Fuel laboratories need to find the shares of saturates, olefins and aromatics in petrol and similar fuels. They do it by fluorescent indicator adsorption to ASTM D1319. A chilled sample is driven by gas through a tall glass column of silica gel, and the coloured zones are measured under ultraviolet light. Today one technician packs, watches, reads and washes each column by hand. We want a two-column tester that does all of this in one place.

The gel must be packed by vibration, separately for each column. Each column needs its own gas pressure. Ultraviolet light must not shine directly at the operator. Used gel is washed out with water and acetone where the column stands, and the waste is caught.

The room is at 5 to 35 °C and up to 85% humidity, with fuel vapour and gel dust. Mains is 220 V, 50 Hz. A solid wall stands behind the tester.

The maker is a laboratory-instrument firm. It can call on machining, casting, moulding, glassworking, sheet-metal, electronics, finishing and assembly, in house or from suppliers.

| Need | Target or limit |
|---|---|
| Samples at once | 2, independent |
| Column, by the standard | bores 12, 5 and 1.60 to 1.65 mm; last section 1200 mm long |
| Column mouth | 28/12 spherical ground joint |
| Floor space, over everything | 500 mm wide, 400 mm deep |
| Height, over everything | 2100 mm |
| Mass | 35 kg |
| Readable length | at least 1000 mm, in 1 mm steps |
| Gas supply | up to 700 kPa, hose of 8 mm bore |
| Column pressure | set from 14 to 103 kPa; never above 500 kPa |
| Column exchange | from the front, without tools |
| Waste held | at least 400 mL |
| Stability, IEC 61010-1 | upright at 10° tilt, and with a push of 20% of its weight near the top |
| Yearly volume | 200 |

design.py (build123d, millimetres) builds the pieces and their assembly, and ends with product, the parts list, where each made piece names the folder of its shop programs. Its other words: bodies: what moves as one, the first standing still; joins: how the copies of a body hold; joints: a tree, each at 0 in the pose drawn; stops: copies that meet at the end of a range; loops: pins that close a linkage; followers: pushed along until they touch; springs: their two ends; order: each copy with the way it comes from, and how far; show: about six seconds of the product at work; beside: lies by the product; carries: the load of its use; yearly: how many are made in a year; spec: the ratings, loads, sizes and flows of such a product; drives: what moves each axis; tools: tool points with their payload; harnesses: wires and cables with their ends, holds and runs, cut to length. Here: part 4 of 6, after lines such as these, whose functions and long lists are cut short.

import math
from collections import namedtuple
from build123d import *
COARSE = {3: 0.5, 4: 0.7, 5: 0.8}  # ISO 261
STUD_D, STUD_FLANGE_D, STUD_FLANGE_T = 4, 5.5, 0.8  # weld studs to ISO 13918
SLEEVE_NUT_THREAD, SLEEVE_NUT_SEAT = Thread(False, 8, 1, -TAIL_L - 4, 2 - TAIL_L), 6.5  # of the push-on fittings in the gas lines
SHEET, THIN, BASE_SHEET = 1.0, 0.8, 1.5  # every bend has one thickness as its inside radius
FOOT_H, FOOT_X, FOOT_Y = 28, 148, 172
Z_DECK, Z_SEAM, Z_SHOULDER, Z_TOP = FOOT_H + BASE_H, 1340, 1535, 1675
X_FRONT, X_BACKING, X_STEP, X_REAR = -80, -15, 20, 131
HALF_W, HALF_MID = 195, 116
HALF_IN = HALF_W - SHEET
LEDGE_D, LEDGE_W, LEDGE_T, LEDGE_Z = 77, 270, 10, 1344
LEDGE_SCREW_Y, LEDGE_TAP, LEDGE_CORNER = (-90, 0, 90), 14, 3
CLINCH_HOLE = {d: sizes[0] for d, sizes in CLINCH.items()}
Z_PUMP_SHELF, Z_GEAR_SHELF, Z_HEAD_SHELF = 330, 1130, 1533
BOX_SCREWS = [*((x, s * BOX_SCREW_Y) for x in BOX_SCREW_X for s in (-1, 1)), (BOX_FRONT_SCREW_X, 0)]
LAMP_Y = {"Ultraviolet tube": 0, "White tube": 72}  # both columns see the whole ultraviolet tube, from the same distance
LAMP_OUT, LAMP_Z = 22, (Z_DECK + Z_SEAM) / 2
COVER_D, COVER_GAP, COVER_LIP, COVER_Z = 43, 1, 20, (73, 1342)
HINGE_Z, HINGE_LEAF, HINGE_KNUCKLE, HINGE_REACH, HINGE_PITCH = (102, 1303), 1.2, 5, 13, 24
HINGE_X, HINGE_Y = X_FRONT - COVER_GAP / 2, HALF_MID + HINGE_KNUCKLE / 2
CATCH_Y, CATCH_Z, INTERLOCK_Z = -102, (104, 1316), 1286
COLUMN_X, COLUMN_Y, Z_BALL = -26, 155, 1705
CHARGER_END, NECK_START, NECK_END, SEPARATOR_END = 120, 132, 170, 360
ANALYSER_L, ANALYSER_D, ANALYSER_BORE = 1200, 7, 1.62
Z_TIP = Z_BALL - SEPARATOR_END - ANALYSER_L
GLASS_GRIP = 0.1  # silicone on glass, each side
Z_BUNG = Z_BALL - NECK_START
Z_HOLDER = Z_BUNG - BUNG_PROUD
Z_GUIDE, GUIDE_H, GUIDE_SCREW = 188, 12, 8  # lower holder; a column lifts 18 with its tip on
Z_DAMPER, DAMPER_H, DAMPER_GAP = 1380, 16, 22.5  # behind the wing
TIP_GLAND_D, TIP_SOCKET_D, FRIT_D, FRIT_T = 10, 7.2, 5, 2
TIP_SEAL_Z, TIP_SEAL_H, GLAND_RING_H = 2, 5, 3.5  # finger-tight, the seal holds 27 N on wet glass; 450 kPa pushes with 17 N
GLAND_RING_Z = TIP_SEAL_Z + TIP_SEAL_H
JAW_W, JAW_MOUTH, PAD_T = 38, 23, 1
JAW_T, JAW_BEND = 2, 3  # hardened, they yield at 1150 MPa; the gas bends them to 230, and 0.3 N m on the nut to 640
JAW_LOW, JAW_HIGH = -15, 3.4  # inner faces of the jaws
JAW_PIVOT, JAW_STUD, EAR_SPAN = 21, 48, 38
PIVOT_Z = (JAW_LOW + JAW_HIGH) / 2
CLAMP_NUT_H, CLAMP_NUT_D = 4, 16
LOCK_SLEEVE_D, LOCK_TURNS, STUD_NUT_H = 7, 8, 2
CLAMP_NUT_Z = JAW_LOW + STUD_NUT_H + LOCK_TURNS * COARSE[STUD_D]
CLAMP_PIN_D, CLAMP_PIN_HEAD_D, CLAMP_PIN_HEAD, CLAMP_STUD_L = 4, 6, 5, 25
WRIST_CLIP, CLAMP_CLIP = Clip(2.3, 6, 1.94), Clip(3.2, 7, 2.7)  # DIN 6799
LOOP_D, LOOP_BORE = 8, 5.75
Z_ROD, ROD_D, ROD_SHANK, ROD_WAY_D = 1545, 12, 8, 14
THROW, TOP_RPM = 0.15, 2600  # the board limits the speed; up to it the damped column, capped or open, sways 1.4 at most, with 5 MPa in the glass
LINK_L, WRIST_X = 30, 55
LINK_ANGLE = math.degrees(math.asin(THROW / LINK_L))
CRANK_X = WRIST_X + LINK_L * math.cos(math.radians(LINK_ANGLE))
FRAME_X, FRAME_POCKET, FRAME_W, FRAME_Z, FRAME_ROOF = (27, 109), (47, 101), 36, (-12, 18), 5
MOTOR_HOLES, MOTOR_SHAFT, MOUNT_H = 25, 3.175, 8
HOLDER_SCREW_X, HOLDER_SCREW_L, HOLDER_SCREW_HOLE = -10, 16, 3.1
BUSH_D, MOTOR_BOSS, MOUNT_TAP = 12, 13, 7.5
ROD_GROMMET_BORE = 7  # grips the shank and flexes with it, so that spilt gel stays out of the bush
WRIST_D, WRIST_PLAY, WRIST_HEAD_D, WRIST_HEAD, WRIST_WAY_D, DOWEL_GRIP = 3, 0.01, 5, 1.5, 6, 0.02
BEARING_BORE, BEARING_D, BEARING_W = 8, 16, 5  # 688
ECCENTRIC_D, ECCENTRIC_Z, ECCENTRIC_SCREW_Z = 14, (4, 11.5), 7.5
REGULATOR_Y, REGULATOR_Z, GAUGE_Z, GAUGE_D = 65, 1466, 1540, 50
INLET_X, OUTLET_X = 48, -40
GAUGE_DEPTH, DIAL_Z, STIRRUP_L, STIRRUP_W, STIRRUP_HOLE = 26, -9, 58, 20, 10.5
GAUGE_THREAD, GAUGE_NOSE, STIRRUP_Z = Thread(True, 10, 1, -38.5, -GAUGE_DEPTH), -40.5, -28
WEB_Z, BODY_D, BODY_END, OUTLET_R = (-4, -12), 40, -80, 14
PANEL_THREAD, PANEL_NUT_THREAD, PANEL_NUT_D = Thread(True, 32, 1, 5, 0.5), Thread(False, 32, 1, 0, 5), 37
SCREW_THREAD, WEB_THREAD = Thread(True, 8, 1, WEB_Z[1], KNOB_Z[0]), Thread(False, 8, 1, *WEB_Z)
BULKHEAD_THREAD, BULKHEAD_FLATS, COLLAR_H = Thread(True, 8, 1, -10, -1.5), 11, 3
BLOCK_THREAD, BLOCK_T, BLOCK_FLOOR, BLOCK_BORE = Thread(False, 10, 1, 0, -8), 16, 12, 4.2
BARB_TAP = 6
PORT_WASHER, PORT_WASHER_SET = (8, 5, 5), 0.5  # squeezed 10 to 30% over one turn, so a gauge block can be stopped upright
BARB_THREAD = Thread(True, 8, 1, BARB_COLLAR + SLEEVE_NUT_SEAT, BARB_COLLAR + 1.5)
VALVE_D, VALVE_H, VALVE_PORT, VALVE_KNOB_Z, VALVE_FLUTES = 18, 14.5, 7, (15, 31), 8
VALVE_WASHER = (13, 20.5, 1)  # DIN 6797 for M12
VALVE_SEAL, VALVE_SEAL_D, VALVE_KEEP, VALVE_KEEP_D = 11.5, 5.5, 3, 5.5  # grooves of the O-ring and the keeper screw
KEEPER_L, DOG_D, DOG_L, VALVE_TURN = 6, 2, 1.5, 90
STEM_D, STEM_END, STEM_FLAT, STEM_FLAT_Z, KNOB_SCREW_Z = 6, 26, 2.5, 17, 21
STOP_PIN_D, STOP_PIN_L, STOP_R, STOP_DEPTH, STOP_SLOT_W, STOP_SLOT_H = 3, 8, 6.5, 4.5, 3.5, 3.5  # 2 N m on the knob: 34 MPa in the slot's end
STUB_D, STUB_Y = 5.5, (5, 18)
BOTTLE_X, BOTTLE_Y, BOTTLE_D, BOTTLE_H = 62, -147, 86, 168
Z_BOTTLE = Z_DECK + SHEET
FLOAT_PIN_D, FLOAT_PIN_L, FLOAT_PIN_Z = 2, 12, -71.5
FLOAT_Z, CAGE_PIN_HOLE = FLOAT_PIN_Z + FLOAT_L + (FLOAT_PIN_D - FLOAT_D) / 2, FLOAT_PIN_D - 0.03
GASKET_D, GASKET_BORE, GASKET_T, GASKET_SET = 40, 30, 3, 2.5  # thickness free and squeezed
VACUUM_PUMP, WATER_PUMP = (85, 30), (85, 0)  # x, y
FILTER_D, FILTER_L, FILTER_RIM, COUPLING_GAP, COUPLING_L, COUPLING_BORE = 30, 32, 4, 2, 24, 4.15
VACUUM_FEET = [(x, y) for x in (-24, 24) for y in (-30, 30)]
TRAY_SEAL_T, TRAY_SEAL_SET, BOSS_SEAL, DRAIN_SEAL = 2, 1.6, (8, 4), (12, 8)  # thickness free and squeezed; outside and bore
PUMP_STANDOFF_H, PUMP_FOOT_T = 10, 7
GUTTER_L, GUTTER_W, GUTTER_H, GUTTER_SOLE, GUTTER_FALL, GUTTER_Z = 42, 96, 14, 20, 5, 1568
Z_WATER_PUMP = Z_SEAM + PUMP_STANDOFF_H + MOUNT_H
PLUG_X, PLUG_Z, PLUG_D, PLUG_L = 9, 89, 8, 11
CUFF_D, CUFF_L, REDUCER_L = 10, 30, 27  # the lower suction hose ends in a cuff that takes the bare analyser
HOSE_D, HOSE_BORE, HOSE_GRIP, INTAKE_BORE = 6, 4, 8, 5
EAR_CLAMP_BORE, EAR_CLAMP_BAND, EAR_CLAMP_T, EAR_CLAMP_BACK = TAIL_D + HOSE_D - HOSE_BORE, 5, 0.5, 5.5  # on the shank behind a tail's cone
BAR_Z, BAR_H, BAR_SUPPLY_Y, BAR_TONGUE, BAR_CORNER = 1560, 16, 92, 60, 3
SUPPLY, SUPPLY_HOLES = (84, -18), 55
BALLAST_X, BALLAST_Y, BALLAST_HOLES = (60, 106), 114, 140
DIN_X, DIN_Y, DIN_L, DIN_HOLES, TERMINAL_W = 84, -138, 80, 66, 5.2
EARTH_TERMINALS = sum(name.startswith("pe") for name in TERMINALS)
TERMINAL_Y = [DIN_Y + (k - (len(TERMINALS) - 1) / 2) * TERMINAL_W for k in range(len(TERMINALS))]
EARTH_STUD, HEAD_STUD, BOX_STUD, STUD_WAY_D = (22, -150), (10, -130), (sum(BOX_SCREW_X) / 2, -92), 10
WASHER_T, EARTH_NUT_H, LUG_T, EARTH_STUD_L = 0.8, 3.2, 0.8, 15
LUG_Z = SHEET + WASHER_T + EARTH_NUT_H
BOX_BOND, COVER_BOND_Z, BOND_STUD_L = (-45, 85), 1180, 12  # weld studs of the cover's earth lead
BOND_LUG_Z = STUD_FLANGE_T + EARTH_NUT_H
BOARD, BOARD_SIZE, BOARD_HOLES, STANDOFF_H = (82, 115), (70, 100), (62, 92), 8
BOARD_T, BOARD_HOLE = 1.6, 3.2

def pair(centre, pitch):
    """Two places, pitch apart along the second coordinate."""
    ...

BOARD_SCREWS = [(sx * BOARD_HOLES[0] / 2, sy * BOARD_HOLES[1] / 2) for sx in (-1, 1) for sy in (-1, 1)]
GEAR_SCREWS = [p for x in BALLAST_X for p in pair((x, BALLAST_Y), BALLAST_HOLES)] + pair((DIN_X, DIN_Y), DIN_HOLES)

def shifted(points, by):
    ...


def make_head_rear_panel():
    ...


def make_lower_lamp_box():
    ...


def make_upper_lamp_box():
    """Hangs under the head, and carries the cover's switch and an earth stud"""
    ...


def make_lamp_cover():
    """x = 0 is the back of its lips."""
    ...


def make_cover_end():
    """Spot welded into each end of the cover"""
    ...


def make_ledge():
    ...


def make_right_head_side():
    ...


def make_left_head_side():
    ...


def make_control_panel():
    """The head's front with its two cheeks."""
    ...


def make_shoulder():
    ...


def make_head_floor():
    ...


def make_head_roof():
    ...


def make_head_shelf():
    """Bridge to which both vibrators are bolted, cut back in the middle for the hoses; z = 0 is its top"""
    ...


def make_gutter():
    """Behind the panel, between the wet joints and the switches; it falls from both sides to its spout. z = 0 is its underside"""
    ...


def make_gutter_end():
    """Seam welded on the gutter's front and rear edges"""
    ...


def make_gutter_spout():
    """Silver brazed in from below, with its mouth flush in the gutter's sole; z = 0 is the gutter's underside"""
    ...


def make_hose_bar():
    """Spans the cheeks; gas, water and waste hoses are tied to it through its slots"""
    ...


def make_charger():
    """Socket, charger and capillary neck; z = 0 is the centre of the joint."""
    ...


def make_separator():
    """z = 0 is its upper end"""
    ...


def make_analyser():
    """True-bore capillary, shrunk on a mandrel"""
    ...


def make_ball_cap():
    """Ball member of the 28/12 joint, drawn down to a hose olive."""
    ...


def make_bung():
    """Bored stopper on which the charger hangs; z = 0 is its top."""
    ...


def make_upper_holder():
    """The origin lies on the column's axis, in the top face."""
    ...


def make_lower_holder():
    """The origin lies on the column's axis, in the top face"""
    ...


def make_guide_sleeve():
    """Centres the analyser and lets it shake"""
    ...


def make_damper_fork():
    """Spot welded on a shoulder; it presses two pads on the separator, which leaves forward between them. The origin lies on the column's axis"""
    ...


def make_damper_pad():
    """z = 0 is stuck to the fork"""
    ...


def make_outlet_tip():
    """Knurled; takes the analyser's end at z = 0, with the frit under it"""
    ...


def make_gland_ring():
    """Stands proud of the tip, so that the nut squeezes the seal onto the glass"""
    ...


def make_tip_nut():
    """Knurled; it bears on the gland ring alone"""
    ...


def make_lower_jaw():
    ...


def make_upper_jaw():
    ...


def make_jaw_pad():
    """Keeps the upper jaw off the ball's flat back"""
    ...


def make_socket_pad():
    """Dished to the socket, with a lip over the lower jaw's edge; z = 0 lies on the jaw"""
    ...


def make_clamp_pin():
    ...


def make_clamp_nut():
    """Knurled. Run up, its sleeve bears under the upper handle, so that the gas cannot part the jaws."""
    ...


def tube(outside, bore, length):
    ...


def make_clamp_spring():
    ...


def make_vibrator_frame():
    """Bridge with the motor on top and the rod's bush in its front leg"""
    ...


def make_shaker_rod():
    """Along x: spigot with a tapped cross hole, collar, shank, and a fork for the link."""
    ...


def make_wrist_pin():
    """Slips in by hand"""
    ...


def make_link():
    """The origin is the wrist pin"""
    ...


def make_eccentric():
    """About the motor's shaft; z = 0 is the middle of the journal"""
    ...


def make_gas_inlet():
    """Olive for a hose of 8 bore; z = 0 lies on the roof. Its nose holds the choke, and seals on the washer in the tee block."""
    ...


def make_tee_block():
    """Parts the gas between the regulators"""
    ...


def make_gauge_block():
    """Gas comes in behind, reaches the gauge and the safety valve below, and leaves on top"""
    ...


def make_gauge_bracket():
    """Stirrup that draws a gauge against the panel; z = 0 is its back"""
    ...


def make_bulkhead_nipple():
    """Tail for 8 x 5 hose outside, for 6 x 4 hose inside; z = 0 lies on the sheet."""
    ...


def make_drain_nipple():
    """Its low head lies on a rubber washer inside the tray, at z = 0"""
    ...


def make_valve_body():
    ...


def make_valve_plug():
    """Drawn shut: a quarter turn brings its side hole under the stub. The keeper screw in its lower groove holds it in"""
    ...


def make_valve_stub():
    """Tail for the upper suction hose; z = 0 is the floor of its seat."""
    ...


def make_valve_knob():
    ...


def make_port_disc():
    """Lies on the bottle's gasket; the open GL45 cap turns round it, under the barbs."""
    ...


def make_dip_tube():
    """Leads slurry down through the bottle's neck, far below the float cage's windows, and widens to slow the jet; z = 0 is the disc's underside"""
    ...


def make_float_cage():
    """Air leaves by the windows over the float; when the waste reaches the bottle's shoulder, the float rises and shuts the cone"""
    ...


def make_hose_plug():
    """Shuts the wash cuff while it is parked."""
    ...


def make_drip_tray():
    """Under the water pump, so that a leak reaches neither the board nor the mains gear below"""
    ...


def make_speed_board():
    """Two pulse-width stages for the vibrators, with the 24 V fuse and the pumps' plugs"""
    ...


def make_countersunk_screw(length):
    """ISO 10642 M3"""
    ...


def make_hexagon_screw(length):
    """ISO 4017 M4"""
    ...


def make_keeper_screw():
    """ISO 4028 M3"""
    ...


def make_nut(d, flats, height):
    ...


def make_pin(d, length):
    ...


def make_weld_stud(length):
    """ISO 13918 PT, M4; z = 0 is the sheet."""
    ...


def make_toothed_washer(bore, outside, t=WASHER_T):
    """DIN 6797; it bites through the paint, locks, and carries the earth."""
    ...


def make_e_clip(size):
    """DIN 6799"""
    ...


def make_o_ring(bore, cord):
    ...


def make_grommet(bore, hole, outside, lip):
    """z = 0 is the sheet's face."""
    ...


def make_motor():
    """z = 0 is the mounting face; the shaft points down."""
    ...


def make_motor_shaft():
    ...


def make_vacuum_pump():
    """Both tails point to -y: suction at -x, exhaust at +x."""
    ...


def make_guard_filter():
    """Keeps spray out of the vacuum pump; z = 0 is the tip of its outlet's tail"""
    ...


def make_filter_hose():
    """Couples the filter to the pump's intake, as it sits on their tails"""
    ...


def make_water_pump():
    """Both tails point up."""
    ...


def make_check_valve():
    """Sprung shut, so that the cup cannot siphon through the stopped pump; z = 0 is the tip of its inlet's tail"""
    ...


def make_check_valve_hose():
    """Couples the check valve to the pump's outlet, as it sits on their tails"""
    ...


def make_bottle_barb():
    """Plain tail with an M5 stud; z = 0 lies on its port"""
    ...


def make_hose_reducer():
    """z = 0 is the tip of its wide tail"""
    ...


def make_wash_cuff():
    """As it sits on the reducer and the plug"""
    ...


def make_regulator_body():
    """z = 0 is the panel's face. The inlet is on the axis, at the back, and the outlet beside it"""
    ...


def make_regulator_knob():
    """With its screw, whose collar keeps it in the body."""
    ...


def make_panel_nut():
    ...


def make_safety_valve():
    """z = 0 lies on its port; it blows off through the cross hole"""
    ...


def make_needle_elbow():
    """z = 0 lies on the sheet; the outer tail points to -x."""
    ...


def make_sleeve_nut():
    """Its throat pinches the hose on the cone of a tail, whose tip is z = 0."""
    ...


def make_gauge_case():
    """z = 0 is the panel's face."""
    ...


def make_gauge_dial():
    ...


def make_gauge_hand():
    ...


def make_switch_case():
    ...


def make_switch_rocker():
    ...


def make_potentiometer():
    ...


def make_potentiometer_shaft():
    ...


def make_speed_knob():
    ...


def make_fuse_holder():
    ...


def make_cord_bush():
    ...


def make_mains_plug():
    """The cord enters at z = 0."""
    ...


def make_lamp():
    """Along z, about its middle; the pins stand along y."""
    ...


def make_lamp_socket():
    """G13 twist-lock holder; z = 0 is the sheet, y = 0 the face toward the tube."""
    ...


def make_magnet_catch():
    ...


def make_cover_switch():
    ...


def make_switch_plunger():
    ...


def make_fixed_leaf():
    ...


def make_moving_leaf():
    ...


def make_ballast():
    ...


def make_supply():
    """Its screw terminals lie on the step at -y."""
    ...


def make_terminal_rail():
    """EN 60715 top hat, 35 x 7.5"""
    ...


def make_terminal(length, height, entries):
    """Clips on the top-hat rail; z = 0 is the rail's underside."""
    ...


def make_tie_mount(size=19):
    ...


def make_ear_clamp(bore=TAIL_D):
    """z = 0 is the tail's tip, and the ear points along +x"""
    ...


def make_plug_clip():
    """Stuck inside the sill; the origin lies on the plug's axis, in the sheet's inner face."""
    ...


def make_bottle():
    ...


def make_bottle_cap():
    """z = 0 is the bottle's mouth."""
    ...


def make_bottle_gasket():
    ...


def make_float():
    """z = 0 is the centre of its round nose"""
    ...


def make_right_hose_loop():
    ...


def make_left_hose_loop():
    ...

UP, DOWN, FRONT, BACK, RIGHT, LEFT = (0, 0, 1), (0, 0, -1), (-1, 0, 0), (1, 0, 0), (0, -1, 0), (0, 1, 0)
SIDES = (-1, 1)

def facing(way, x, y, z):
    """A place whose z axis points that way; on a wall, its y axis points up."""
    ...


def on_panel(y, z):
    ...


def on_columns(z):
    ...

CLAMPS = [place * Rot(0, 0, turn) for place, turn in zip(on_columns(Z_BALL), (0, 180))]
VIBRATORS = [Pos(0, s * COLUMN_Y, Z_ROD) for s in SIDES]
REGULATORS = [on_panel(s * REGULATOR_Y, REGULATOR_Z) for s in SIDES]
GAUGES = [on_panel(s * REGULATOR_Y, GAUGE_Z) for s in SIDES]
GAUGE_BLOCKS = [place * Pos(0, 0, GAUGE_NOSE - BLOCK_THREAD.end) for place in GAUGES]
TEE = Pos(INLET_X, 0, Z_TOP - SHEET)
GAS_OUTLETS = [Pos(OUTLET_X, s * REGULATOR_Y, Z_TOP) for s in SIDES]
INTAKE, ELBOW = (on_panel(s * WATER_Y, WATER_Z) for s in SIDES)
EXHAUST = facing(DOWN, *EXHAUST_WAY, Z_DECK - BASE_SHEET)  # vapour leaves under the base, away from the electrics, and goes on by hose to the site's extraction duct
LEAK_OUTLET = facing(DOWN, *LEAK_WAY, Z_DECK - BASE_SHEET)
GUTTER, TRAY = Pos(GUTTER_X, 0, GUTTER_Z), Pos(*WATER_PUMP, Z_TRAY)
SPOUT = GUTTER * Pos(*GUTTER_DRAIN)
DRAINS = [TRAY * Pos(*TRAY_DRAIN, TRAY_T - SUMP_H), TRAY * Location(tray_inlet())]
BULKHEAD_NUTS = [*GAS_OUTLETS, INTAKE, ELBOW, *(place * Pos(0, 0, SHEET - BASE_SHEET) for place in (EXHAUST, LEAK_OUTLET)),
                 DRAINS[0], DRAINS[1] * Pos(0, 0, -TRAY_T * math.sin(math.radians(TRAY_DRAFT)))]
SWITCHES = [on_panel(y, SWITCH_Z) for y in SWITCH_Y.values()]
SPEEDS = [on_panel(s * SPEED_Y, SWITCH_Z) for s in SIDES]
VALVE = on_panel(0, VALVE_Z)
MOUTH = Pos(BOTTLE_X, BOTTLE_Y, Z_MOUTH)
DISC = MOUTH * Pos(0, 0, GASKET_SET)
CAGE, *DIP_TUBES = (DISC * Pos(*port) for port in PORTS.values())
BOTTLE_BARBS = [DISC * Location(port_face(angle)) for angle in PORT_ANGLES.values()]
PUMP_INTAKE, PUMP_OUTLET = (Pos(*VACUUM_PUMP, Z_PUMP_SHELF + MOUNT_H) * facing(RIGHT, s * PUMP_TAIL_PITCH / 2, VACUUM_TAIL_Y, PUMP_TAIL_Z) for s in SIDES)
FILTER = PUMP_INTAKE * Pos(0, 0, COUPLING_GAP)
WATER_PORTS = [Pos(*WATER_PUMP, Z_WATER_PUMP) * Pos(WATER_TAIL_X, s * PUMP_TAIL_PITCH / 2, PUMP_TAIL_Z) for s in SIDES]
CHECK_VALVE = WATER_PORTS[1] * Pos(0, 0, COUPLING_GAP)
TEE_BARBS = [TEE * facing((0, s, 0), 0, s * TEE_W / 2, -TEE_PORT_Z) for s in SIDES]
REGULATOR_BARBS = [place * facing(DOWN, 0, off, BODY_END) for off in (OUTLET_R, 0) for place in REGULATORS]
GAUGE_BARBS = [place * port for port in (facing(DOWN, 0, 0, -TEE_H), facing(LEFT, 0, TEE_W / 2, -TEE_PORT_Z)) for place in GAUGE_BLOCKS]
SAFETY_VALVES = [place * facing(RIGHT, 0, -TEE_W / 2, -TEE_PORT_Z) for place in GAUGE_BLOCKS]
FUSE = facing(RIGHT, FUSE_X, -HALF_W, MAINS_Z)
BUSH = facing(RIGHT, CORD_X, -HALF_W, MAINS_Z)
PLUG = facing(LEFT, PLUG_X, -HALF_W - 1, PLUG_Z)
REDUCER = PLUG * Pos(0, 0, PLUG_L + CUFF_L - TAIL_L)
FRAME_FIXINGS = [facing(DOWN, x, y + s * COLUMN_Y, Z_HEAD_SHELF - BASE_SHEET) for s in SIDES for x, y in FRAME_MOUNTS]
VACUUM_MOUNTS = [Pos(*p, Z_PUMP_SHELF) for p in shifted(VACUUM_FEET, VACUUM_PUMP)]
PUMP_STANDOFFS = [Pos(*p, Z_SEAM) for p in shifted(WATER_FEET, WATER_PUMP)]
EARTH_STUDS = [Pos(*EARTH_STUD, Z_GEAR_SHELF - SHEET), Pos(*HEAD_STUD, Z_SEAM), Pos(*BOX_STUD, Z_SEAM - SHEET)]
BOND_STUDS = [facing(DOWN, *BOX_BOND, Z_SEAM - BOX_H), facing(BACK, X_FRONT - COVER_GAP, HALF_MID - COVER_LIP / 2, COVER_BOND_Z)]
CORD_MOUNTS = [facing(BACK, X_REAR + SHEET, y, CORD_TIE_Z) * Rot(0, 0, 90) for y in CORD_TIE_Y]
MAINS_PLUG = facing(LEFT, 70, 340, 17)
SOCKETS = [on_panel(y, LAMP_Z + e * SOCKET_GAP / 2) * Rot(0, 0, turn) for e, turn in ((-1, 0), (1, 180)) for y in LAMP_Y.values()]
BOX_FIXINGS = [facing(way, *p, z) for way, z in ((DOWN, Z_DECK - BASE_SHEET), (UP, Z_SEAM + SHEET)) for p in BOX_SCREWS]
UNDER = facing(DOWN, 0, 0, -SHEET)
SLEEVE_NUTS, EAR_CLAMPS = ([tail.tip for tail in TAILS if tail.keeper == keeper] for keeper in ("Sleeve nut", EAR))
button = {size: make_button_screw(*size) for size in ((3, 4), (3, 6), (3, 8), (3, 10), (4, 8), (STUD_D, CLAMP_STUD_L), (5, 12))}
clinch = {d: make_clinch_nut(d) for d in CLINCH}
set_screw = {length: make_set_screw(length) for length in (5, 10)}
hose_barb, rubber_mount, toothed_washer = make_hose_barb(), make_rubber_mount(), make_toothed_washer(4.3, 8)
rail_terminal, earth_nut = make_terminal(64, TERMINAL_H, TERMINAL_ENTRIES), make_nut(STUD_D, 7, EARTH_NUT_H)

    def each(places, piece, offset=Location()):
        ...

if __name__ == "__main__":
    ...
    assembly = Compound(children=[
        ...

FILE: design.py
        Pos(0, 0, Z_DECK) * make_lower_lamp_box(),  # Lower lamp box-1
        Pos(0, 0, Z_SEAM) * make_upper_lamp_box(),  # Upper lamp box-1
        *each([facing(way, *p, z) for way, z in ((UP, Z_DECK + BASE_SHEET), (DOWN, Z_SEAM - BASE_SHEET)) for p in BOX_SCREWS], clinch[4]),  # Lamp box nut
        *each(BOX_FIXINGS, toothed_washer),  # Lamp box washer
        *each(BOX_FIXINGS, button[4, 8], Pos(0, 0, WASHER_T)),  # Lamp box screw
        *each(SOCKETS, make_lamp_socket()),  # Lamp socket
        Pos(X_FRONT - LAMP_OUT, LAMP_Y["Ultraviolet tube"], LAMP_Z) * make_lamp(),  # Ultraviolet tube-1
        Pos(X_FRONT - LAMP_OUT, LAMP_Y["White tube"], LAMP_Z) * make_lamp(),  # White tube-1
        Pos(X_FRONT - COVER_GAP, 0, COVER_Z[0]) * make_lamp_cover(),  # Lamp cover-1
        *each([facing(way, X_FRONT - COVER_GAP - COVER_D / 2, 0, z) for way, z in zip((UP, DOWN), COVER_Z)], make_cover_end()),  # Cover end
        *each([Pos(HINGE_X, HINGE_Y, z) for z in HINGE_Z], make_fixed_leaf()),  # Fixed leaf
        *each([Pos(HINGE_X, HINGE_Y, z) for z in HINGE_Z], make_moving_leaf()),  # Moving leaf
        *each([facing(LEFT, x, HALF_MID + HINGE_LEAF, z) for s in SIDES for h in HINGE_Z for x, z in pair((HINGE_X + s * HINGE_REACH, h), HINGE_PITCH)], button[3, 6]),  # Hinge screw
        *each([facing(RIGHT, x, HALF_MID - THIN, z) for h in HINGE_Z for x, z in pair((HINGE_X - HINGE_REACH, h), HINGE_PITCH)], make_nut(3, 5.5, 2.4)),  # Cover nut
        *each([facing(RIGHT, x, HALF_MID - BASE_SHEET, z) for h in HINGE_Z for x, z in pair((HINGE_X + HINGE_REACH, h), HINGE_PITCH)], clinch[3]),  # Hinge nut
        *each([on_panel(CATCH_Y, z) for z in CATCH_Z], make_magnet_catch()),  # Magnet catch
        on_panel(CATCH_Y, INTERLOCK_Z) * make_cover_switch(),  # Cover switch-1
        on_panel(CATCH_Y, INTERLOCK_Z) * Pos(0, 0, COVER_GAP - 14) * make_switch_plunger(),  # Cover switch plunger-1

        Pos(0, 0, Z_SEAM) * make_head_floor(),  # Head floor-1
        Pos(0, 0, Z_SEAM) * make_control_panel(),  # Control panel-1
        *each([Pos(0, s * COLUMN_Y, Z_SEAM) for s in SIDES], make_shoulder()),  # Shoulder
        Pos(0, -HALF_W, Z_SEAM) * make_right_head_side(),  # Right head side-1
        Pos(0, HALF_W, Z_SEAM) * make_left_head_side(),  # Left head side-1
        Pos(0, 0, Z_HEAD_SHELF) * make_head_shelf(),  # Head shelf-1
        Pos(0, 0, BAR_Z) * make_hose_bar(),  # Hose bar-1
        GUTTER * make_gutter(),  # Gutter-1
        *each([GUTTER * Pos(s * (GUTTER_L + SHEET) / 2, 0) for s in SIDES], make_gutter_end()),  # Gutter end
        SPOUT * make_gutter_spout(),  # Gutter spout-1
        Pos(0, 0, Z_TOP) * make_head_roof(),  # Head roof-1
        Pos(X_REAR, 0, Z_SEAM) * make_head_rear_panel(),  # Head rear panel-1
        Pos(X_FRONT, 0, LEDGE_Z) * make_ledge(),  # Ledge-1
        *each([facing(BACK, X_FRONT + SHEET, y, LEDGE_Z + LEDGE_T / 2) for y in LEDGE_SCREW_Y], make_hexagon_screw(12)),  # Ledge screw

        *each(on_columns(Z_BALL), make_charger()),  # Charger
        *each(on_columns(Z_BALL - NECK_END), make_separator()),  # Separator
        *each(on_columns(Z_TIP), make_analyser()),  # Analyser
        *each(on_columns(Z_BALL), make_ball_cap()),  # Ball cap
        *each(on_columns(Z_BUNG), make_bung()),  # Bung
        *each(on_columns(Z_HOLDER), make_upper_holder()),  # Upper holder
        *each([Pos(HOLDER_SCREW_X, s * COLUMN_Y, Z_HOLDER) for s in SIDES], make_countersunk_screw(HOLDER_SCREW_L)),  # Holder screw
        *each(on_columns(Z_DAMPER), make_damper_fork()),  # Damper fork
        *each([place * facing((0, -s, 0), 0, s * DAMPER_GAP / 2, 0) for place in on_columns(Z_DAMPER) for s in SIDES], make_damper_pad()),  # Damper pad
        *each(on_columns(Z_GUIDE), make_lower_holder()),  # Lower holder
        *each([facing(BACK, X_BACKING + SHEET, s * COLUMN_Y + e * GUIDE_SCREW, Z_GUIDE - GUIDE_H / 2) for s in SIDES for e in SIDES], button[3, 8]),  # Lower holder screw
        *each(on_columns(Z_GUIDE), make_guide_sleeve()),  # Guide sleeve
        *each(on_columns(Z_TIP), make_outlet_tip()),  # Outlet tip
        *each(on_columns(Z_TIP), make_tip_nut()),  # Tip nut
        *each(on_columns(Z_TIP + TIP_SEAL_Z), tube(TIP_GLAND_D, ANALYSER_D - 2 * GLASS_GRIP, TIP_SEAL_H)),  # Tip seal
        *each(on_columns(Z_TIP + GLAND_RING_Z), make_gland_ring()),  # Gland ring
        *each(on_columns(Z_TIP - FRIT_T), make_pin(FRIT_D, FRIT_T)),  # Frit
        *each(CLAMPS, make_lower_jaw(), Pos(0, 0, JAW_LOW)),  # Lower jaw
        *each(CLAMPS, make_upper_jaw(), Pos(0, 0, JAW_HIGH)),  # Upper jaw
        *each(CLAMPS, make_socket_pad(), Pos(0, 0, JAW_LOW)),  # Socket pad
        *each(CLAMPS, make_jaw_pad(), Pos(0, 0, JAW_HIGH - PAD_T)),  # Jaw pad
        *each(CLAMPS, make_clamp_pin(), facing(FRONT, -EAR_SPAN / 2, -JAW_PIVOT, PIVOT_Z)),  # Clamp pin
        *each(CLAMPS, make_e_clip(CLAMP_CLIP), facing(BACK, EAR_SPAN / 2 + 0.25, -JAW_PIVOT, PIVOT_Z)),  # Clamp clip
        *each(CLAMPS, button[STUD_D, CLAMP_STUD_L], facing(DOWN, 0, -JAW_STUD, JAW_LOW - JAW_T)),  # Clamp stud
        *each(CLAMPS, make_nut(STUD_D, 7, STUD_NUT_H), Pos(0, -JAW_STUD, JAW_LOW)),  # Stud nut
        *each(CLAMPS, make_clamp_nut(), Pos(0, -JAW_STUD, CLAMP_NUT_Z)),  # Clamp nut

        *each(CLAMPS, make_clamp_spring(), Pos(0, -JAW_STUD, CLAMP_NUT_Z + CLAMP_NUT_H)),  # Clamp spring
        on_columns(Z_BALL)[0] * make_right_hose_loop(),  # Right hose loop-1
        on_columns(Z_BALL)[1] * make_left_hose_loop(),  # Left hose loop-1

        *each(VIBRATORS, make_vibrator_frame()),  # Vibrator frame
        *each(VIBRATORS, tube(BUSH_D + DOWEL_GRIP, ROD_SHANK, FRAME_POCKET[0] - FRAME_X[0]), facing(BACK, FRAME_X[0], 0, 0)),  # Rod bush
        *each(VIBRATORS, make_shaker_rod()),  # Shaker rod
        *each(VIBRATORS, make_grommet(ROD_GROMMET_BORE, ROD_WAY_D, 16, 3), facing(FRONT, X_STEP, 0, 0)),  # Rod grommet
        *each(VIBRATORS, make_wrist_pin(), Pos(WRIST_X, 0, ROD_SHANK / 2)),  # Wrist pin
        *each(VIBRATORS, make_e_clip(WRIST_CLIP), facing(DOWN, WRIST_X, 0, -ROD_SHANK / 2 - 0.25) * Rot(0, 0, 90)),  # Wrist clip
        *each(VIBRATORS, make_link(), Pos(WRIST_X, 0, 0) * Rot(0, 0, LINK_ANGLE)),  # Link
        *each(VIBRATORS, tube(10.6, BEARING_BORE, BEARING_W), Pos(CRANK_X, THROW, -BEARING_W / 2)),  # Bearing inner ring
        *each(VIBRATORS, tube(BEARING_D, 10.7, BEARING_W), Pos(CRANK_X, THROW, -BEARING_W / 2)),  # Bearing outer ring
        *each(VIBRATORS, make_eccentric(), Pos(CRANK_X, 0, 0)),  # Eccentric
        *each(VIBRATORS, set_screw[5], facing(RIGHT, CRANK_X, -6.3, ECCENTRIC_SCREW_Z)),  # Eccentric set screw
        *each(VIBRATORS, make_motor(), Pos(CRANK_X, 0, FRAME_Z[1])),  # Motor case
        *each(VIBRATORS, make_motor_shaft(), Pos(CRANK_X, 0, FRAME_Z[1])),  # Motor shaft
        *each([place * facing(DOWN, *p, FRAME_Z[1] - FRAME_ROOF) for place in VIBRATORS for p in pair((CRANK_X, 0), MOTOR_HOLES)], button[3, 8]),  # Motor screw
        *each(FRAME_FIXINGS, button[3, 8]),  # Frame screw

        *each(REGULATORS, make_regulator_body()),  # Regulator body
        *each(REGULATORS, make_regulator_knob()),  # Regulator knob
        *each(REGULATORS, make_panel_nut()),  # Panel nut
        *each(SAFETY_VALVES, make_safety_valve()),  # Safety valve
        *each(GAUGES, make_gauge_case()),  # Gauge case
        *each(GAUGES, make_gauge_dial(), Pos(0, 0, DIAL_Z)),  # Gauge dial
        *each(GAUGES, make_gauge_hand(), Pos(0, 0, DIAL_Z) * Rot(0, 0, 225)),  # Gauge hand
        *each(GAUGES, make_pin(GAUGE_D - 3, 1.5), Pos(0, 0, -1)),  # Gauge window
        *each(GAUGES, make_gauge_bracket(), Pos(0, 0, STIRRUP_Z)),  # Gauge bracket
        *each(GAUGES, make_nut(GAUGE_THREAD.d, 14, 3), facing(DOWN, 0, 0, STIRRUP_Z)),  # Gauge nut
        *each(GAUGE_BLOCKS, make_gauge_block()),  # Gauge block
        Pos(INLET_X, 0, Z_TOP) * make_gas_inlet(),  # Gas inlet-1
        TEE * make_tee_block(),  # Tee block-1
        *each(GAUGE_BLOCKS + [TEE], tube(*PORT_WASHER), Pos(0, 0, -BLOCK_FLOOR - PORT_WASHER_SET)),  # Port washer
        *each(TEE_BARBS, hose_barb),  # Tee barb
        *each(REGULATOR_BARBS, hose_barb),  # Regulator barb
        *each(GAUGE_BARBS, hose_barb),  # Gauge barb
        *each([*GAS_OUTLETS, INTAKE, EXHAUST, LEAK_OUTLET], make_bulkhead_nipple()),  # Bulkhead nipple
        *each(DRAINS, make_drain_nipple(), Pos(0, 0, TRAY_SEAL_SET)),  # Drain nipple
        *each(DRAINS, tube(*DRAIN_SEAL, TRAY_SEAL_T), Pos(0, 0, (TRAY_SEAL_SET - TRAY_SEAL_T) / 2)),  # Drain seal
        ELBOW * make_needle_elbow(),  # Needle elbow-1
        *each(BULKHEAD_NUTS, make_nut(8, 13, 4), UNDER),  # Bulkhead nut
        *each(SLEEVE_NUTS, make_sleeve_nut()),  # Sleeve nut
        *each(EAR_CLAMPS, make_ear_clamp()),  # Ear clamp

        VALVE * make_valve_body(),  # Valve body-1
        VALVE * make_valve_plug(),  # Valve plug-1
        VALVE * Pos(0, 0, VALVE_SEAL) * make_o_ring(VALVE_SEAL_D, 1.5),  # Valve O-ring-1
        VALVE * facing(LEFT, 0, STUB_Y[0], VALVE_PORT) * make_valve_stub(),  # Valve stub-1
        VALVE * facing(RIGHT, 0, -VALVE_D / 2, VALVE_KEEP) * make_keeper_screw(),  # Keeper screw-1
        VALVE * Pos(-STOP_R, 0, VALVE_H - STOP_DEPTH) * make_pin(STOP_PIN_D, STOP_PIN_L),  # Valve stop pin-1
        VALVE * make_valve_knob(),  # Valve knob-1
        VALVE * facing(RIGHT, 0, -STEM_FLAT - 10, KNOB_SCREW_Z) * set_screw[10],  # Knob set screw-1
        VALVE * UNDER * make_toothed_washer(*VALVE_WASHER),  # Valve washer-1
        VALVE * UNDER * Pos(0, 0, VALVE_WASHER[2]) * make_nut(12, 18, 6),  # Valve nut-1
        Pos(BOTTLE_X, BOTTLE_Y, Z_BOTTLE) * make_bottle(),  # Bottle-1
        MOUTH * make_bottle_cap(),  # Bottle cap-1
        MOUTH * Pos(0, 0, (GASKET_SET - GASKET_T) / 2) * make_bottle_gasket(),  # Bottle gasket-1
        DISC * make_port_disc(),  # Port disc-1
        *each(DIP_TUBES, make_dip_tube()),  # Dip tube
        *each(BOTTLE_BARBS, make_bottle_barb()),  # Bottle barb
        CAGE * make_float_cage(),  # Float cage-1
        CAGE * Pos(0, 0, FLOAT_Z) * make_float(),  # Float-1
        CAGE * facing(BACK, -FLOAT_PIN_L / 2, 0, FLOAT_PIN_Z) * make_pin(FLOAT_PIN_D, FLOAT_PIN_L),  # Float pin-1
        PLUG * make_hose_plug(),  # Hose plug-1
        PLUG * Pos(0, 0, PLUG_L) * make_wash_cuff(),  # Wash cuff-1
        REDUCER * make_hose_reducer(),  # Hose reducer-1
        Pos(PLUG_X, -HALF_IN, PLUG_Z) * make_plug_clip(),  # Plug clip-1
        Pos(*VACUUM_PUMP, Z_PUMP_SHELF + MOUNT_H) * make_vacuum_pump(),  # Vacuum pump-1
        PUMP_INTAKE * Pos(0, 0, (COUPLING_GAP - COUPLING_L) / 2) * make_filter_hose(),  # Filter hose-1
        FILTER * make_guard_filter(),  # Guard filter-1
        Pos(*WATER_PUMP, Z_WATER_PUMP) * make_water_pump(),  # Water pump-1
        WATER_PORTS[1] * Pos(0, 0, (COUPLING_GAP - COUPLING_L) / 2) * make_check_valve_hose(),  # Check valve hose-1
        CHECK_VALVE * make_check_valve(),  # Check valve-1
        *each([WATER_PORTS[1], CHECK_VALVE * facing(DOWN, 0, 0, 0)], make_ear_clamp(EAR_CLAMP_BORE)),  # Coupling clamp
        TRAY * make_drip_tray(),  # Drip tray-1
        *each(PUMP_STANDOFFS, tube(CLINCH_HOLE[3], 3, PUMP_STANDOFF_H)),  # Pump standoff
        *each(PUMP_STANDOFFS, tube(*BOSS_SEAL, TRAY_SEAL_T), Pos(0, 0, PUMP_STANDOFF_H - (TRAY_SEAL_SET + TRAY_SEAL_T) / 2)),  # Boss seal
        *each(VACUUM_MOUNTS, rubber_mount),  # Rubber mount
        *each(PUMP_STANDOFFS, rubber_mount, facing(DOWN, 0, 0, PUMP_STANDOFF_H + MOUNT_H)),  # Rubber mount
        *each(VACUUM_MOUNTS, button[3, 4], UNDER),  # Mount screw
        *each(PUMP_STANDOFFS, button[3, 10], Pos(0, 0, PUMP_STANDOFF_H + MOUNT_H + PUMP_FOOT_T)),  # Pump screw

        *each(SWITCHES, make_switch_case()),  # Switch case
        *each(SWITCHES, make_switch_rocker()),  # Switch rocker
        *each(SPEEDS, make_potentiometer()),  # Potentiometer
        *each(SPEEDS, make_potentiometer_shaft()),  # Potentiometer shaft
        *each(SPEEDS, make_nut(7, 10, 2)),  # Potentiometer nut
        *each(SPEEDS, make_speed_knob()),  # Speed knob
        FUSE * make_fuse_holder(),  # Fuse holder-1
        FUSE * UNDER * make_nut(12, 18, 6),  # Fuse holder nut-1
        BUSH * make_cord_bush(),  # Cord bush-1
        *each(CORD_MOUNTS, make_tie_mount()),  # Cord mount
        MAINS_PLUG * make_mains_plug(),  # Mains plug-1
        Pos(*SUPPLY, Z_GEAR_SHELF) * make_supply(),  # Power supply-1
        *each([Pos(*p, Z_GEAR_SHELF) for p in pair(SUPPLY, SUPPLY_HOLES)], button[3, 4], UNDER),  # Supply screw
        *each([Pos(x, BALLAST_Y, Z_GEAR_SHELF) for x in BALLAST_X], make_ballast()),  # Ballast
        Pos(DIN_X, DIN_Y, Z_GEAR_SHELF) * make_terminal_rail(),  # Terminal rail-1
        *each([Pos(DIN_X, y, Z_GEAR_SHELF) for y in TERMINAL_Y[:EARTH_TERMINALS]], rail_terminal),  # Earth terminal
        *each([Pos(DIN_X, y, Z_GEAR_SHELF) for y in TERMINAL_Y[EARTH_TERMINALS:]], rail_terminal),  # Terminal
        *each([Pos(DIN_X, y, Z_GEAR_SHELF) for y in (TERMINAL_Y[0] - TERMINAL_W, TERMINAL_Y[-1] + TERMINAL_W)], make_terminal(46, 30, (0,))),  # Terminal stop
        *each([Pos(*p, Z_GEAR_SHELF) for p in GEAR_SCREWS], clinch[3], UNDER),  # Gear nut
        *each([Pos(*p, Z_GEAR_SHELF + 1) for p in GEAR_SCREWS], button[3, 6]),  # Gear screw
        *each([*EARTH_STUDS[:2], Pos(*BOX_STUD, Z_SEAM - BASE_SHEET)], make_pin(STUD_D, EARTH_STUD_L)),  # Earth stud
        *each(EARTH_STUDS, toothed_washer, Pos(0, 0, SHEET)),  # Earth washer
        *each(EARTH_STUDS, earth_nut, Pos(0, 0, SHEET + WASHER_T)),  # Earth nut
        *each(EARTH_STUDS, earth_nut, Pos(0, 0, LUG_Z + LUG_T)),  # Lug nut
        *each(BOND_STUDS, make_weld_stud(BOND_STUD_L)),  # Bonding stud
        *each(BOND_STUDS, earth_nut, Pos(0, 0, STUD_FLANGE_T)),  # Earth nut
        *each(BOND_STUDS, toothed_washer, Pos(0, 0, BOND_LUG_Z + LUG_T)),  # Earth washer
        *each(BOND_STUDS, earth_nut, Pos(0, 0, BOND_LUG_Z + LUG_T + WASHER_T)),  # Lug nut
        Pos(*BOARD, Z_SEAM + STANDOFF_H) * make_speed_board(),  # Speed board-1
        *each([Pos(*p, Z_SEAM) for p in shifted(BOARD_SCREWS, BOARD)], tube(CLINCH_HOLE[3], 3, STANDOFF_H)),  # Standoff
        *each([Pos(*p, Z_SEAM + STANDOFF_H + BOARD_T) for p in shifted(BOARD_SCREWS, BOARD)], button[3, 6]),  # Board screw
    ])


# ---------------------------------------------------------------- product

BEIGE, DARK_GREY = "#c9c8bf paint", "#555a63 paint"


def made(material, finish, *names, **more):
    return {name: {"folder": name.lower().replace(" ", "_"), "material": material, "finish": finish, **more} for name in names}


def bought(what, *names, **more):
    return {name: {"bought": what, **more} for name in names}


def thread(male, d, pitch, start, end):
    """start and end are points, or heights on the piece's axis."""
    point = lambda p: list(p) if isinstance(p, tuple) else [0, 0, p]
    return {"male": male, "d": d, "pitch": pitch, "from": point(start), "to": point(end)}


def tapped(points, z0, z1):
    return [thread(False, 3, 0.5, (*p, z0), (*p, z1)) for p in points]


def barb_port(mouth, way, depth=BARB_TAP):
    return thread(False, 5, COARSE[5], tuple(mouth), tuple(Vector(mouth) + Vector(way) * depth))


GAUGE_UNIT = "pressure gauge 50 mm, 0-160 kPa, bears 200 kPa, flush panel type, back stem M10x1"
MOTOR_UNIT = "DC motor 545, 24 V 6 W 3000 rpm"
REGULATOR_UNIT = "relieving precision regulator 0-400 kPa, 1 MPa in, with strainer; panel thread M32x1, rear ports M5"
ROCKER_UNIT = "rocker switch 250 V 10 A, 13 x 28, sealed to IP65 at the panel"
POT_UNIT = "potentiometer 16 mm, 50k linear, with flying leads"
INTERLOCK_UNIT = "plunger door switch 250 V 3 A"
PIECES = {
    **made("steel DC01", DARK_GREY, "Base", "Base channel", "Nut plate"),
    **made("steel DC01", BEIGE, "Right side", "Left side", "Right rail", "Left rail", "Pump shelf", "Gear shelf", "Bay liner",
           "Lower lamp box", "Upper lamp box", "Lamp cover", "Cover end", "Head floor", "Control panel", "Shoulder", "Right head side",
           "Left head side", "Head shelf", "Head roof", "Hose bar", "Tie post", "Gutter", "Gutter end", "Foot plate", "Damper fork"),
    **made("aluminium 5052-H32", BEIGE, "Rear panel", "Head rear panel"),
    **made("steel DC01", "zinc steel", "Gauge bracket"),
    **made("aluminium 5052-H32", "black paint", "Backing"),
    **made("aluminium 5052-H32", "aluminium", "Rule", "Rule spacer"),
    **made("phenolic laminate", "#2b2b2e plastic", "Ledge"),
    **made("HDPE", "white plastic", "Drip tray"),
    **made("PET", "#d4d5d8 plastic", "Rating label", "Bottle label"),
    **made("phosphor bronze", "nickel", "Pointer", "Mirrored pointer", flexible=True),
    **made("borosilicate glass 3.3", "clear", "Charger", "Separator", "Ball cap"),
    **made("silicone", "#e6dfb8 rubber", "Bung", "Guide sleeve"),
    **made("rubber PU", "white rubber", "Jaw pad", "Socket pad"),  # 90 Shore A
    **made("acetal (POM)", "#e9e9e1 plastic", "Upper holder", "Lower holder", "Link"),
    **made("acetal (POM)", "black plastic", "Port disc"),
    **made("acetal (POM)", "#2fa8e0 plastic", "Valve knob"),
    **made("PTFE", "white plastic", "Outlet tip", "Gland ring", "Tip nut", "Hose plug"),
    **made("acetal (POM)", "white plastic", "Float cage"),
    **made("PEEK", "#b9a58a plastic", "Valve plug"),  # keeps its play when wet
    **made("stainless steel 420", "stainless steel", "Lower jaw", "Upper jaw"),  # 45 HRC
    **made("stainless steel 304", "stainless steel", "Clamp spring"),
    **made("stainless steel 303", "stainless steel", "Clamp pin", "Shaker rod", "Wrist pin"),
    **made("stainless steel 316", "stainless steel", "Valve body", "Valve stub", "Dip tube", "Needle hub", "Gutter spout"),
    **made("aluminium 6061-T6", "aluminium", "Vibrator frame", "Tee block", "Gauge block"),
    **made("brass C360", "brass", "Eccentric"),
    **made("brass C360", "nickel", "Gas inlet", "Bulkhead nipple", "Drain nipple", "Clamp nut"),
    **made("FR4", "green plastic", "Speed board"),

    **bought("CLINCH M3", "Rail nut", "Rear nut", "Hinge nut", "Gear nut"),
    **bought("CLINCH M4", "Head nut", "Lamp box nut"),
    **bought("CLINCH M5", "Base nut"),
    **bought("CLINCH M6", "Foot nut"),
    **bought("STUD M4x15", "Earth stud"),
    **bought("ISO7380 M4x25", "Clamp stud", finish="stainless steel"),
    **bought("ISO4035 M4", "Stud nut", finish="stainless steel"),  # set with thread locker
    **bought("weld stud ISO 13918 PT M4 x 12, A2", "Bonding stud", finish="stainless steel", material="stainless steel 304", grams=1.1,
             threads=[thread(True, STUD_D, COARSE[STUD_D], BOND_STUD_L, STUD_FLANGE_T)]),
    **bought("STANDOFF M3x8", "Standoff"),
    **bought("STANDOFF M3x10", "Pump standoff"),
    **bought("ISO7045 M3x6", "Rear screw", "Backing screw"),
    **bought("ISO7045 M3x12", "Rule end screw"),
    **bought("ISO10642 M3x12", "Rule screw"),
    **bought("ISO10642 M3x16 with locking patch", "Holder screw", finish="stainless steel"),
    **bought("ISO7380 M3x4 with locking patch", "Mount screw"),
    **bought("ISO7380 M3x4", "Supply screw"),
    **bought("ISO7380 M3x10 with locking patch", "Pump screw", finish="stainless steel"),
    **bought("ISO7380 M3x6", "Hinge screw", "Gear screw", "Board screw"),
    **bought("ISO7380 M3x8 with locking patch", "Motor screw", "Frame screw", "Lower holder screw"),
    **bought("ISO7380 M4x8", "Head screw", "Lamp box screw"),
    **bought("ISO4017 M4x12", "Ledge screw"),
    **bought("ISO7380 M5x12", "Base screw"),
    **bought("ISO4026 M3x5 with locking patch", "Eccentric set screw"),
    **bought("dog-point set screw M3 x 6, ISO 4028, A4, with sealing patch", "Keeper screw", finish="stainless steel", material="stainless steel 316", grams=0.2,
             threads=[thread(True, 3, COARSE[3], DOG_L - KEEPER_L, 0)]),
    **bought("ISO4026 M3x10 with locking patch", "Knob set screw", finish="stainless steel"),
    **bought("ISO4032 M3", "Cover nut"),
    **bought("ISO4032 M4", "Earth nut", "Lug nut"),
    **bought("toothed lock washer for M3, DIN 6797", "Panel washer", finish="zinc steel", grams=0.1),
    **bought("toothed lock washer for M4, DIN 6797", "Earth washer", "Lamp box washer", finish="zinc steel", grams=0.2),
    **bought("toothed lock washer for M5, DIN 6797", "Base washer", finish="zinc steel", grams=0.3),
    **bought("toothed lock washer for M12, DIN 6797, A2", "Valve washer", finish="stainless steel", material="stainless steel 304", grams=1.3),
    **bought("ISO4035 M8x1", "Bulkhead nut"),
    **bought("ISO4035 M12x1", "Valve nut", "Fuse holder nut", finish="stainless steel"),
    **bought("ISO2338 3x8", "Valve stop pin", finish="stainless steel"),
    **bought("grooved pin 2 x 12, DIN 1473, A2", "Float pin", finish="stainless steel", material="stainless steel 304", grams=0.3),
    **bought("DIN6799 2.3", "Wrist clip"),
    **bought("DIN6799 3.2", "Clamp clip"),
    **bought("BEARING 688", "Bearing inner ring", "Bearing outer ring"),
    **bought("lathe-cut sealing sleeve 7 x 10 x 5, 60 Shore A", "Tip seal", finish="black rubber", material="rubber FKM", grams=0.4),
    **bought("ORING 5.5x1.5", "Valve O-ring", material="rubber FFKM"),
    **bought("PTFE envelope gasket for GL45, 30 x 40 x 3, with an EPDM core", "Bottle gasket", finish="white plastic", material="rubber EPDM", grams=2.5),

    **bought("rubber foot 46 x 28 with M6 stud", "Foot", finish="black rubber", grams=55, threads=[thread(True, 6, 1, FOOT_H, FOOT_H + 12)]),
    **bought("anti-vibration bobbin 8 x 8, M3 male-female", "Rubber mount", finish="black rubber", grams=2,
             threads=[thread(False, 3, 0.5, 0, 4), thread(True, 3, 0.5, MOUNT_H, MOUNT_H + 6)]),
    **bought("open grommet 15 x 20", "Grommet", finish="black rubber", material="rubber", grams=1),
    **bought("open grommet 6 x 11", "Hose grommet", finish="black rubber", material="rubber", grams=0.5),
    **bought("open grommet 7 x 14", "Rod grommet", finish="black rubber", material="rubber", grams=1),
    **bought("lathe-cut sealing washer 5 x 8 x 5", "Port washer", finish="black rubber", material="rubber NBR", grams=0.2),
    **bought("sealing washer 4 x 8 x 2", "Boss seal", finish="black rubber", material="rubber EPDM", grams=0.1),
    **bought("sealing washer 8 x 12 x 2", "Drain seal", finish="black rubber", material="rubber EPDM", grams=0.15),
    **bought("self-adhesive viscoelastic damping pad 12.7 x 12.7 x 6.35, 30 Shore OO", "Damper pad", finish="black rubber", material="rubber PU", grams=1.4),
    **bought("self-adhesive cable tie mount 19 x 19", "Tie mount", "Head tie mount", "Cord mount", finish="white plastic", material="PA6", grams=1),
    **bought("self-adhesive cable tie mount 13 x 13", "Post mount", finish="white plastic", material="PA6", grams=0.5),
    **bought("self-adhesive silicone clip for 1.2 mm", "Needle clip", finish="black rubber", material="silicone", grams=1),
    **bought("self-adhesive tube clip 8 mm", "Plug clip", finish="white plastic", material="PA6", grams=1, flexible=True),
    **bought("self-adhesive tube clip 6 mm", "Hose clip", finish="white plastic", material="PA6", grams=0.6, flexible=True),
    **bought("self-adhesive hose clip 8 mm", "Intake clip", finish="white plastic", material="PA6", grams=0.7, flexible=True),
    **bought("stepless ear clamp 7.0, band 5 x 0.5; drawn with the hose wall that it pinches", "Ear clamp", finish="stainless steel", material="stainless steel 304", grams=0.7),
    **bought("stepless ear clamp 7.0, band 5 x 0.5", "Coupling clamp", finish="stainless steel", material="stainless steel 304", grams=0.7),
    **bought("silicone hose 8 x 5, 350 long", "Intake hose", finish="#eeeeec rubber", material="silicone", grams=12, tube=LOOP_D),
    **bought("silicone hose 8 x 4, 24 long", "Filter hose", finish="#eeeeec rubber", material="silicone", grams=1, tube=LOOP_D),
    **bought("PU hose 6 x 4, 24 long", "Check valve hose", finish="white plastic", material="TPU", grams=0.5, tube=HOSE_D),
    **bought("polyethylene hose 6 x 4, 450 long", "Upper suction hose", finish="white plastic", material="LDPE", grams=6.5, tube=HOSE_D),
    **bought("ketone-proof polyolefin hose 10 x 6, 75 Shore A, 30 long", "Wash cuff", finish="#eeeeec rubber", material="TPE", grams=1.4, tube=CUFF_D),
    **bought("straight reducing hose connector 7 to 4", "Hose reducer", finish="white plastic", material="PP", grams=0.7),
    **bought("self-adhesive EPDM foam strip 10 x 4, 1100 long", "Column buffer", finish="black rubber", material="rubber", grams=6),
    **bought("true-bore capillary 7 x 1.62 +-0.01, mandrel shrunk and gauged to ASTM D1319, 1200 long", "Analyser", finish="clear", material="borosilicate glass 3.3", grams=97),
    **bought("PEEK capillary 1.2 x 0.8, 1565 long", "Wash needle", finish="#b9a58a plastic", material="PEEK", grams=1.3),
    **bought("hollow polypropylene float 8 x 60, round nosed", "Float", finish="white plastic", material="PP", grams=0.65),
    **bought("bulkhead elbow M8x1 with tails for 6 x 4 hose", "Needle elbow", finish="nickel", material="brass CW617N", grams=14, threads=[thread(*BULKHEAD_THREAD)]),
    **bought("porous polyethylene filter frit 5 x 2", "Frit", finish="white plastic", material="HDPE", grams=0.03),
    **bought("sintered bronze bush 8 x 12 x 20", "Rod bush", finish="bronze", material="sintered bronze", grams=9),
    **bought("soft PU hose 8 x 5, 85 Shore A, 500 kPa, 300 long", "Right hose loop", finish="#eeeeec rubber", material="TPU", grams=10, tube=LOOP_D),
    **bought("soft PU hose 8 x 5, 85 Shore A, 500 kPa, 320 long", "Left hose loop", finish="#eeeeec rubber", material="TPU", grams=10, tube=LOOP_D),
    **bought("push-on fitting M5 with sealing ring, for 6 x 4 hose", "Tee barb", "Regulator barb", "Gauge barb", finish="nickel", material="brass C360", grams=5,
             threads=[thread(True, 5, 0.8, 0, -4), thread(*BARB_THREAD)]),
    **bought("sleeve nut M8x1 of push-on fittings for 6 x 4 hose", "Sleeve nut", finish="nickel", material="brass C360", grams=4, threads=[thread(*SLEEVE_NUT_THREAD)]),
    **bought("barb fitting M5 with sealing ring, for 6 x 4 hose, 316", "Bottle barb", finish="stainless steel", material="stainless steel 316", grams=1.8,
             threads=[thread(True, 5, 0.8, 0, -4)]),
    **bought(REGULATOR_UNIT, "Regulator body", finish="aluminium", grams=150,
             threads=[thread(*PANEL_THREAD), thread(*WEB_THREAD), *(barb_port((0, off, BODY_END), UP) for off in (0, OUTLET_R))]),
    **bought(REGULATOR_UNIT, "Regulator knob", finish="black plastic", grams=20, threads=[thread(*SCREW_THREAD)]),
    **bought("ribbed panel nut M32x1", "Panel nut", finish="black plastic", material="acetal (POM)", grams=2, threads=[thread(*PANEL_NUT_THREAD)]),
    **bought("miniature safety valve M5 with sealing ring, opens at 140 kPa, 70 L/min at 200 kPa", "Safety valve", finish="brass", material="brass C360", grams=11,
             threads=[thread(True, 5, 0.8, 0, -4)]),
    **bought(GAUGE_UNIT, "Gauge case", finish="chrome", grams=75, threads=[thread(*GAUGE_THREAD)]),
    **bought("pipe lock nut M10x1, 14 across flats, 3 high", "Gauge nut", finish="brass", material="brass C360", grams=2.5, threads=[thread(False, 10, 1, 0, 3)]),
    **bought(GAUGE_UNIT, "Gauge dial", finish="white paint", grams=4),
    **bought(GAUGE_UNIT, "Gauge hand", finish="black paint", grams=0.2),
    **bought(GAUGE_UNIT, "Gauge window", finish="clear", grams=3),
    **bought(MOTOR_UNIT, "Motor case", finish="zinc steel", grams=158, threads=tapped(pair((0, 0), MOTOR_HOLES), 0, 5)),
    **bought(MOTOR_UNIT, "Motor shaft", finish="steel", grams=2.5),
    **bought("diaphragm vacuum pump 24 V 10 W, 10 L/min, -60 kPa, PP head with EPDM diaphragm and valves", "Vacuum pump", finish="dark grey plastic", grams=280, threads=tapped(VACUUM_FEET, 0, 7)),
    **bought("in-line hydrophobic PTFE membrane filter 30 mm", "Guard filter", finish="white plastic", material="PP", grams=4),
    **bought("diaphragm water pump 24 V 8 W, 300 kPa, with bypass valve", "Water pump", finish="light grey plastic", grams=120),
    **bought("in-line spring check valve for 6 x 4 hose, opens at 35 kPa, bears 600 kPa", "Check valve", finish="white plastic", material="PP", grams=2),
    **bought("laboratory bottle 500 mL GL45, vacuum rated", "Bottle", finish="clear", material="glass", grams=300, threads=[thread(True, 45, 4, BOTTLE_H - 2, BOTTLE_H - 16)]),
    **bought("open-top screw cap GL45", "Bottle cap", finish="#1a1fb0 plastic", material="PP", grams=12, threads=[thread(False, 45, 4, -19, 0)]),
    **bought("fluorescent tube 40 W 1200 mm G13, blacklight 365 nm", "Ultraviolet tube", finish="#2a1a55 plastic", material="glass", grams=230),
    **bought("fluorescent tube 40 W 1200 mm G13, daylight", "White tube", finish="white plastic", material="glass", grams=230),
    **bought("G13 twist-lock lamp holder, push-through", "Lamp socket", finish="white plastic", material="PC", grams=8),
    **bought("electronic ballast 220 V 40 W", "Ballast", finish="white paint", grams=110),
    **bought("enclosed power supply 220 V to 24 V 50 W", "Power supply", finish="aluminium", grams=230, threads=tapped(pair((0, 0), SUPPLY_HOLES), 0, 6)),
    **bought("butt hinge 40 x 38, stainless", "Fixed leaf", "Moving leaf", finish="stainless steel", material="stainless steel 304", grams=10),
    **bought("snap-in magnetic catch 10 N", "Magnet catch", finish="white plastic", material="PA6", grams=8),
    **bought(INTERLOCK_UNIT, "Cover switch", finish="black plastic", material="PA6", grams=6),
    **bought(INTERLOCK_UNIT, "Cover switch plunger", finish="white plastic", grams=0.4),
    **bought(ROCKER_UNIT, "Switch case", finish="#7a1c1c plastic", material="PA6", grams=7),
    **bought(ROCKER_UNIT, "Switch rocker", finish="#a82222 plastic", material="PC", grams=1),
    **bought(POT_UNIT, "Potentiometer", finish="zinc steel", grams=6, threads=[thread(True, 7, 0.75, -SHEET, 3.5)]),
    **bought(POT_UNIT, "Potentiometer shaft", finish="aluminium", grams=1),
    **bought("panel nut M7 fine", "Potentiometer nut", finish="blackened steel", grams=1, threads=[thread(False, 7, 0.75, 0, 2)]),
    **bought("push-on knob 10 mm for a 4 mm D shaft", "Speed knob", finish="#2e1414 plastic", material="ABS", grams=1),
    **bought("panel fuse holder 5 x 20 with fuse T3.15 A 250 V", "Fuse holder", finish="black plastic", grams=7, threads=[thread(True, 12, 1, 0, -11)]),
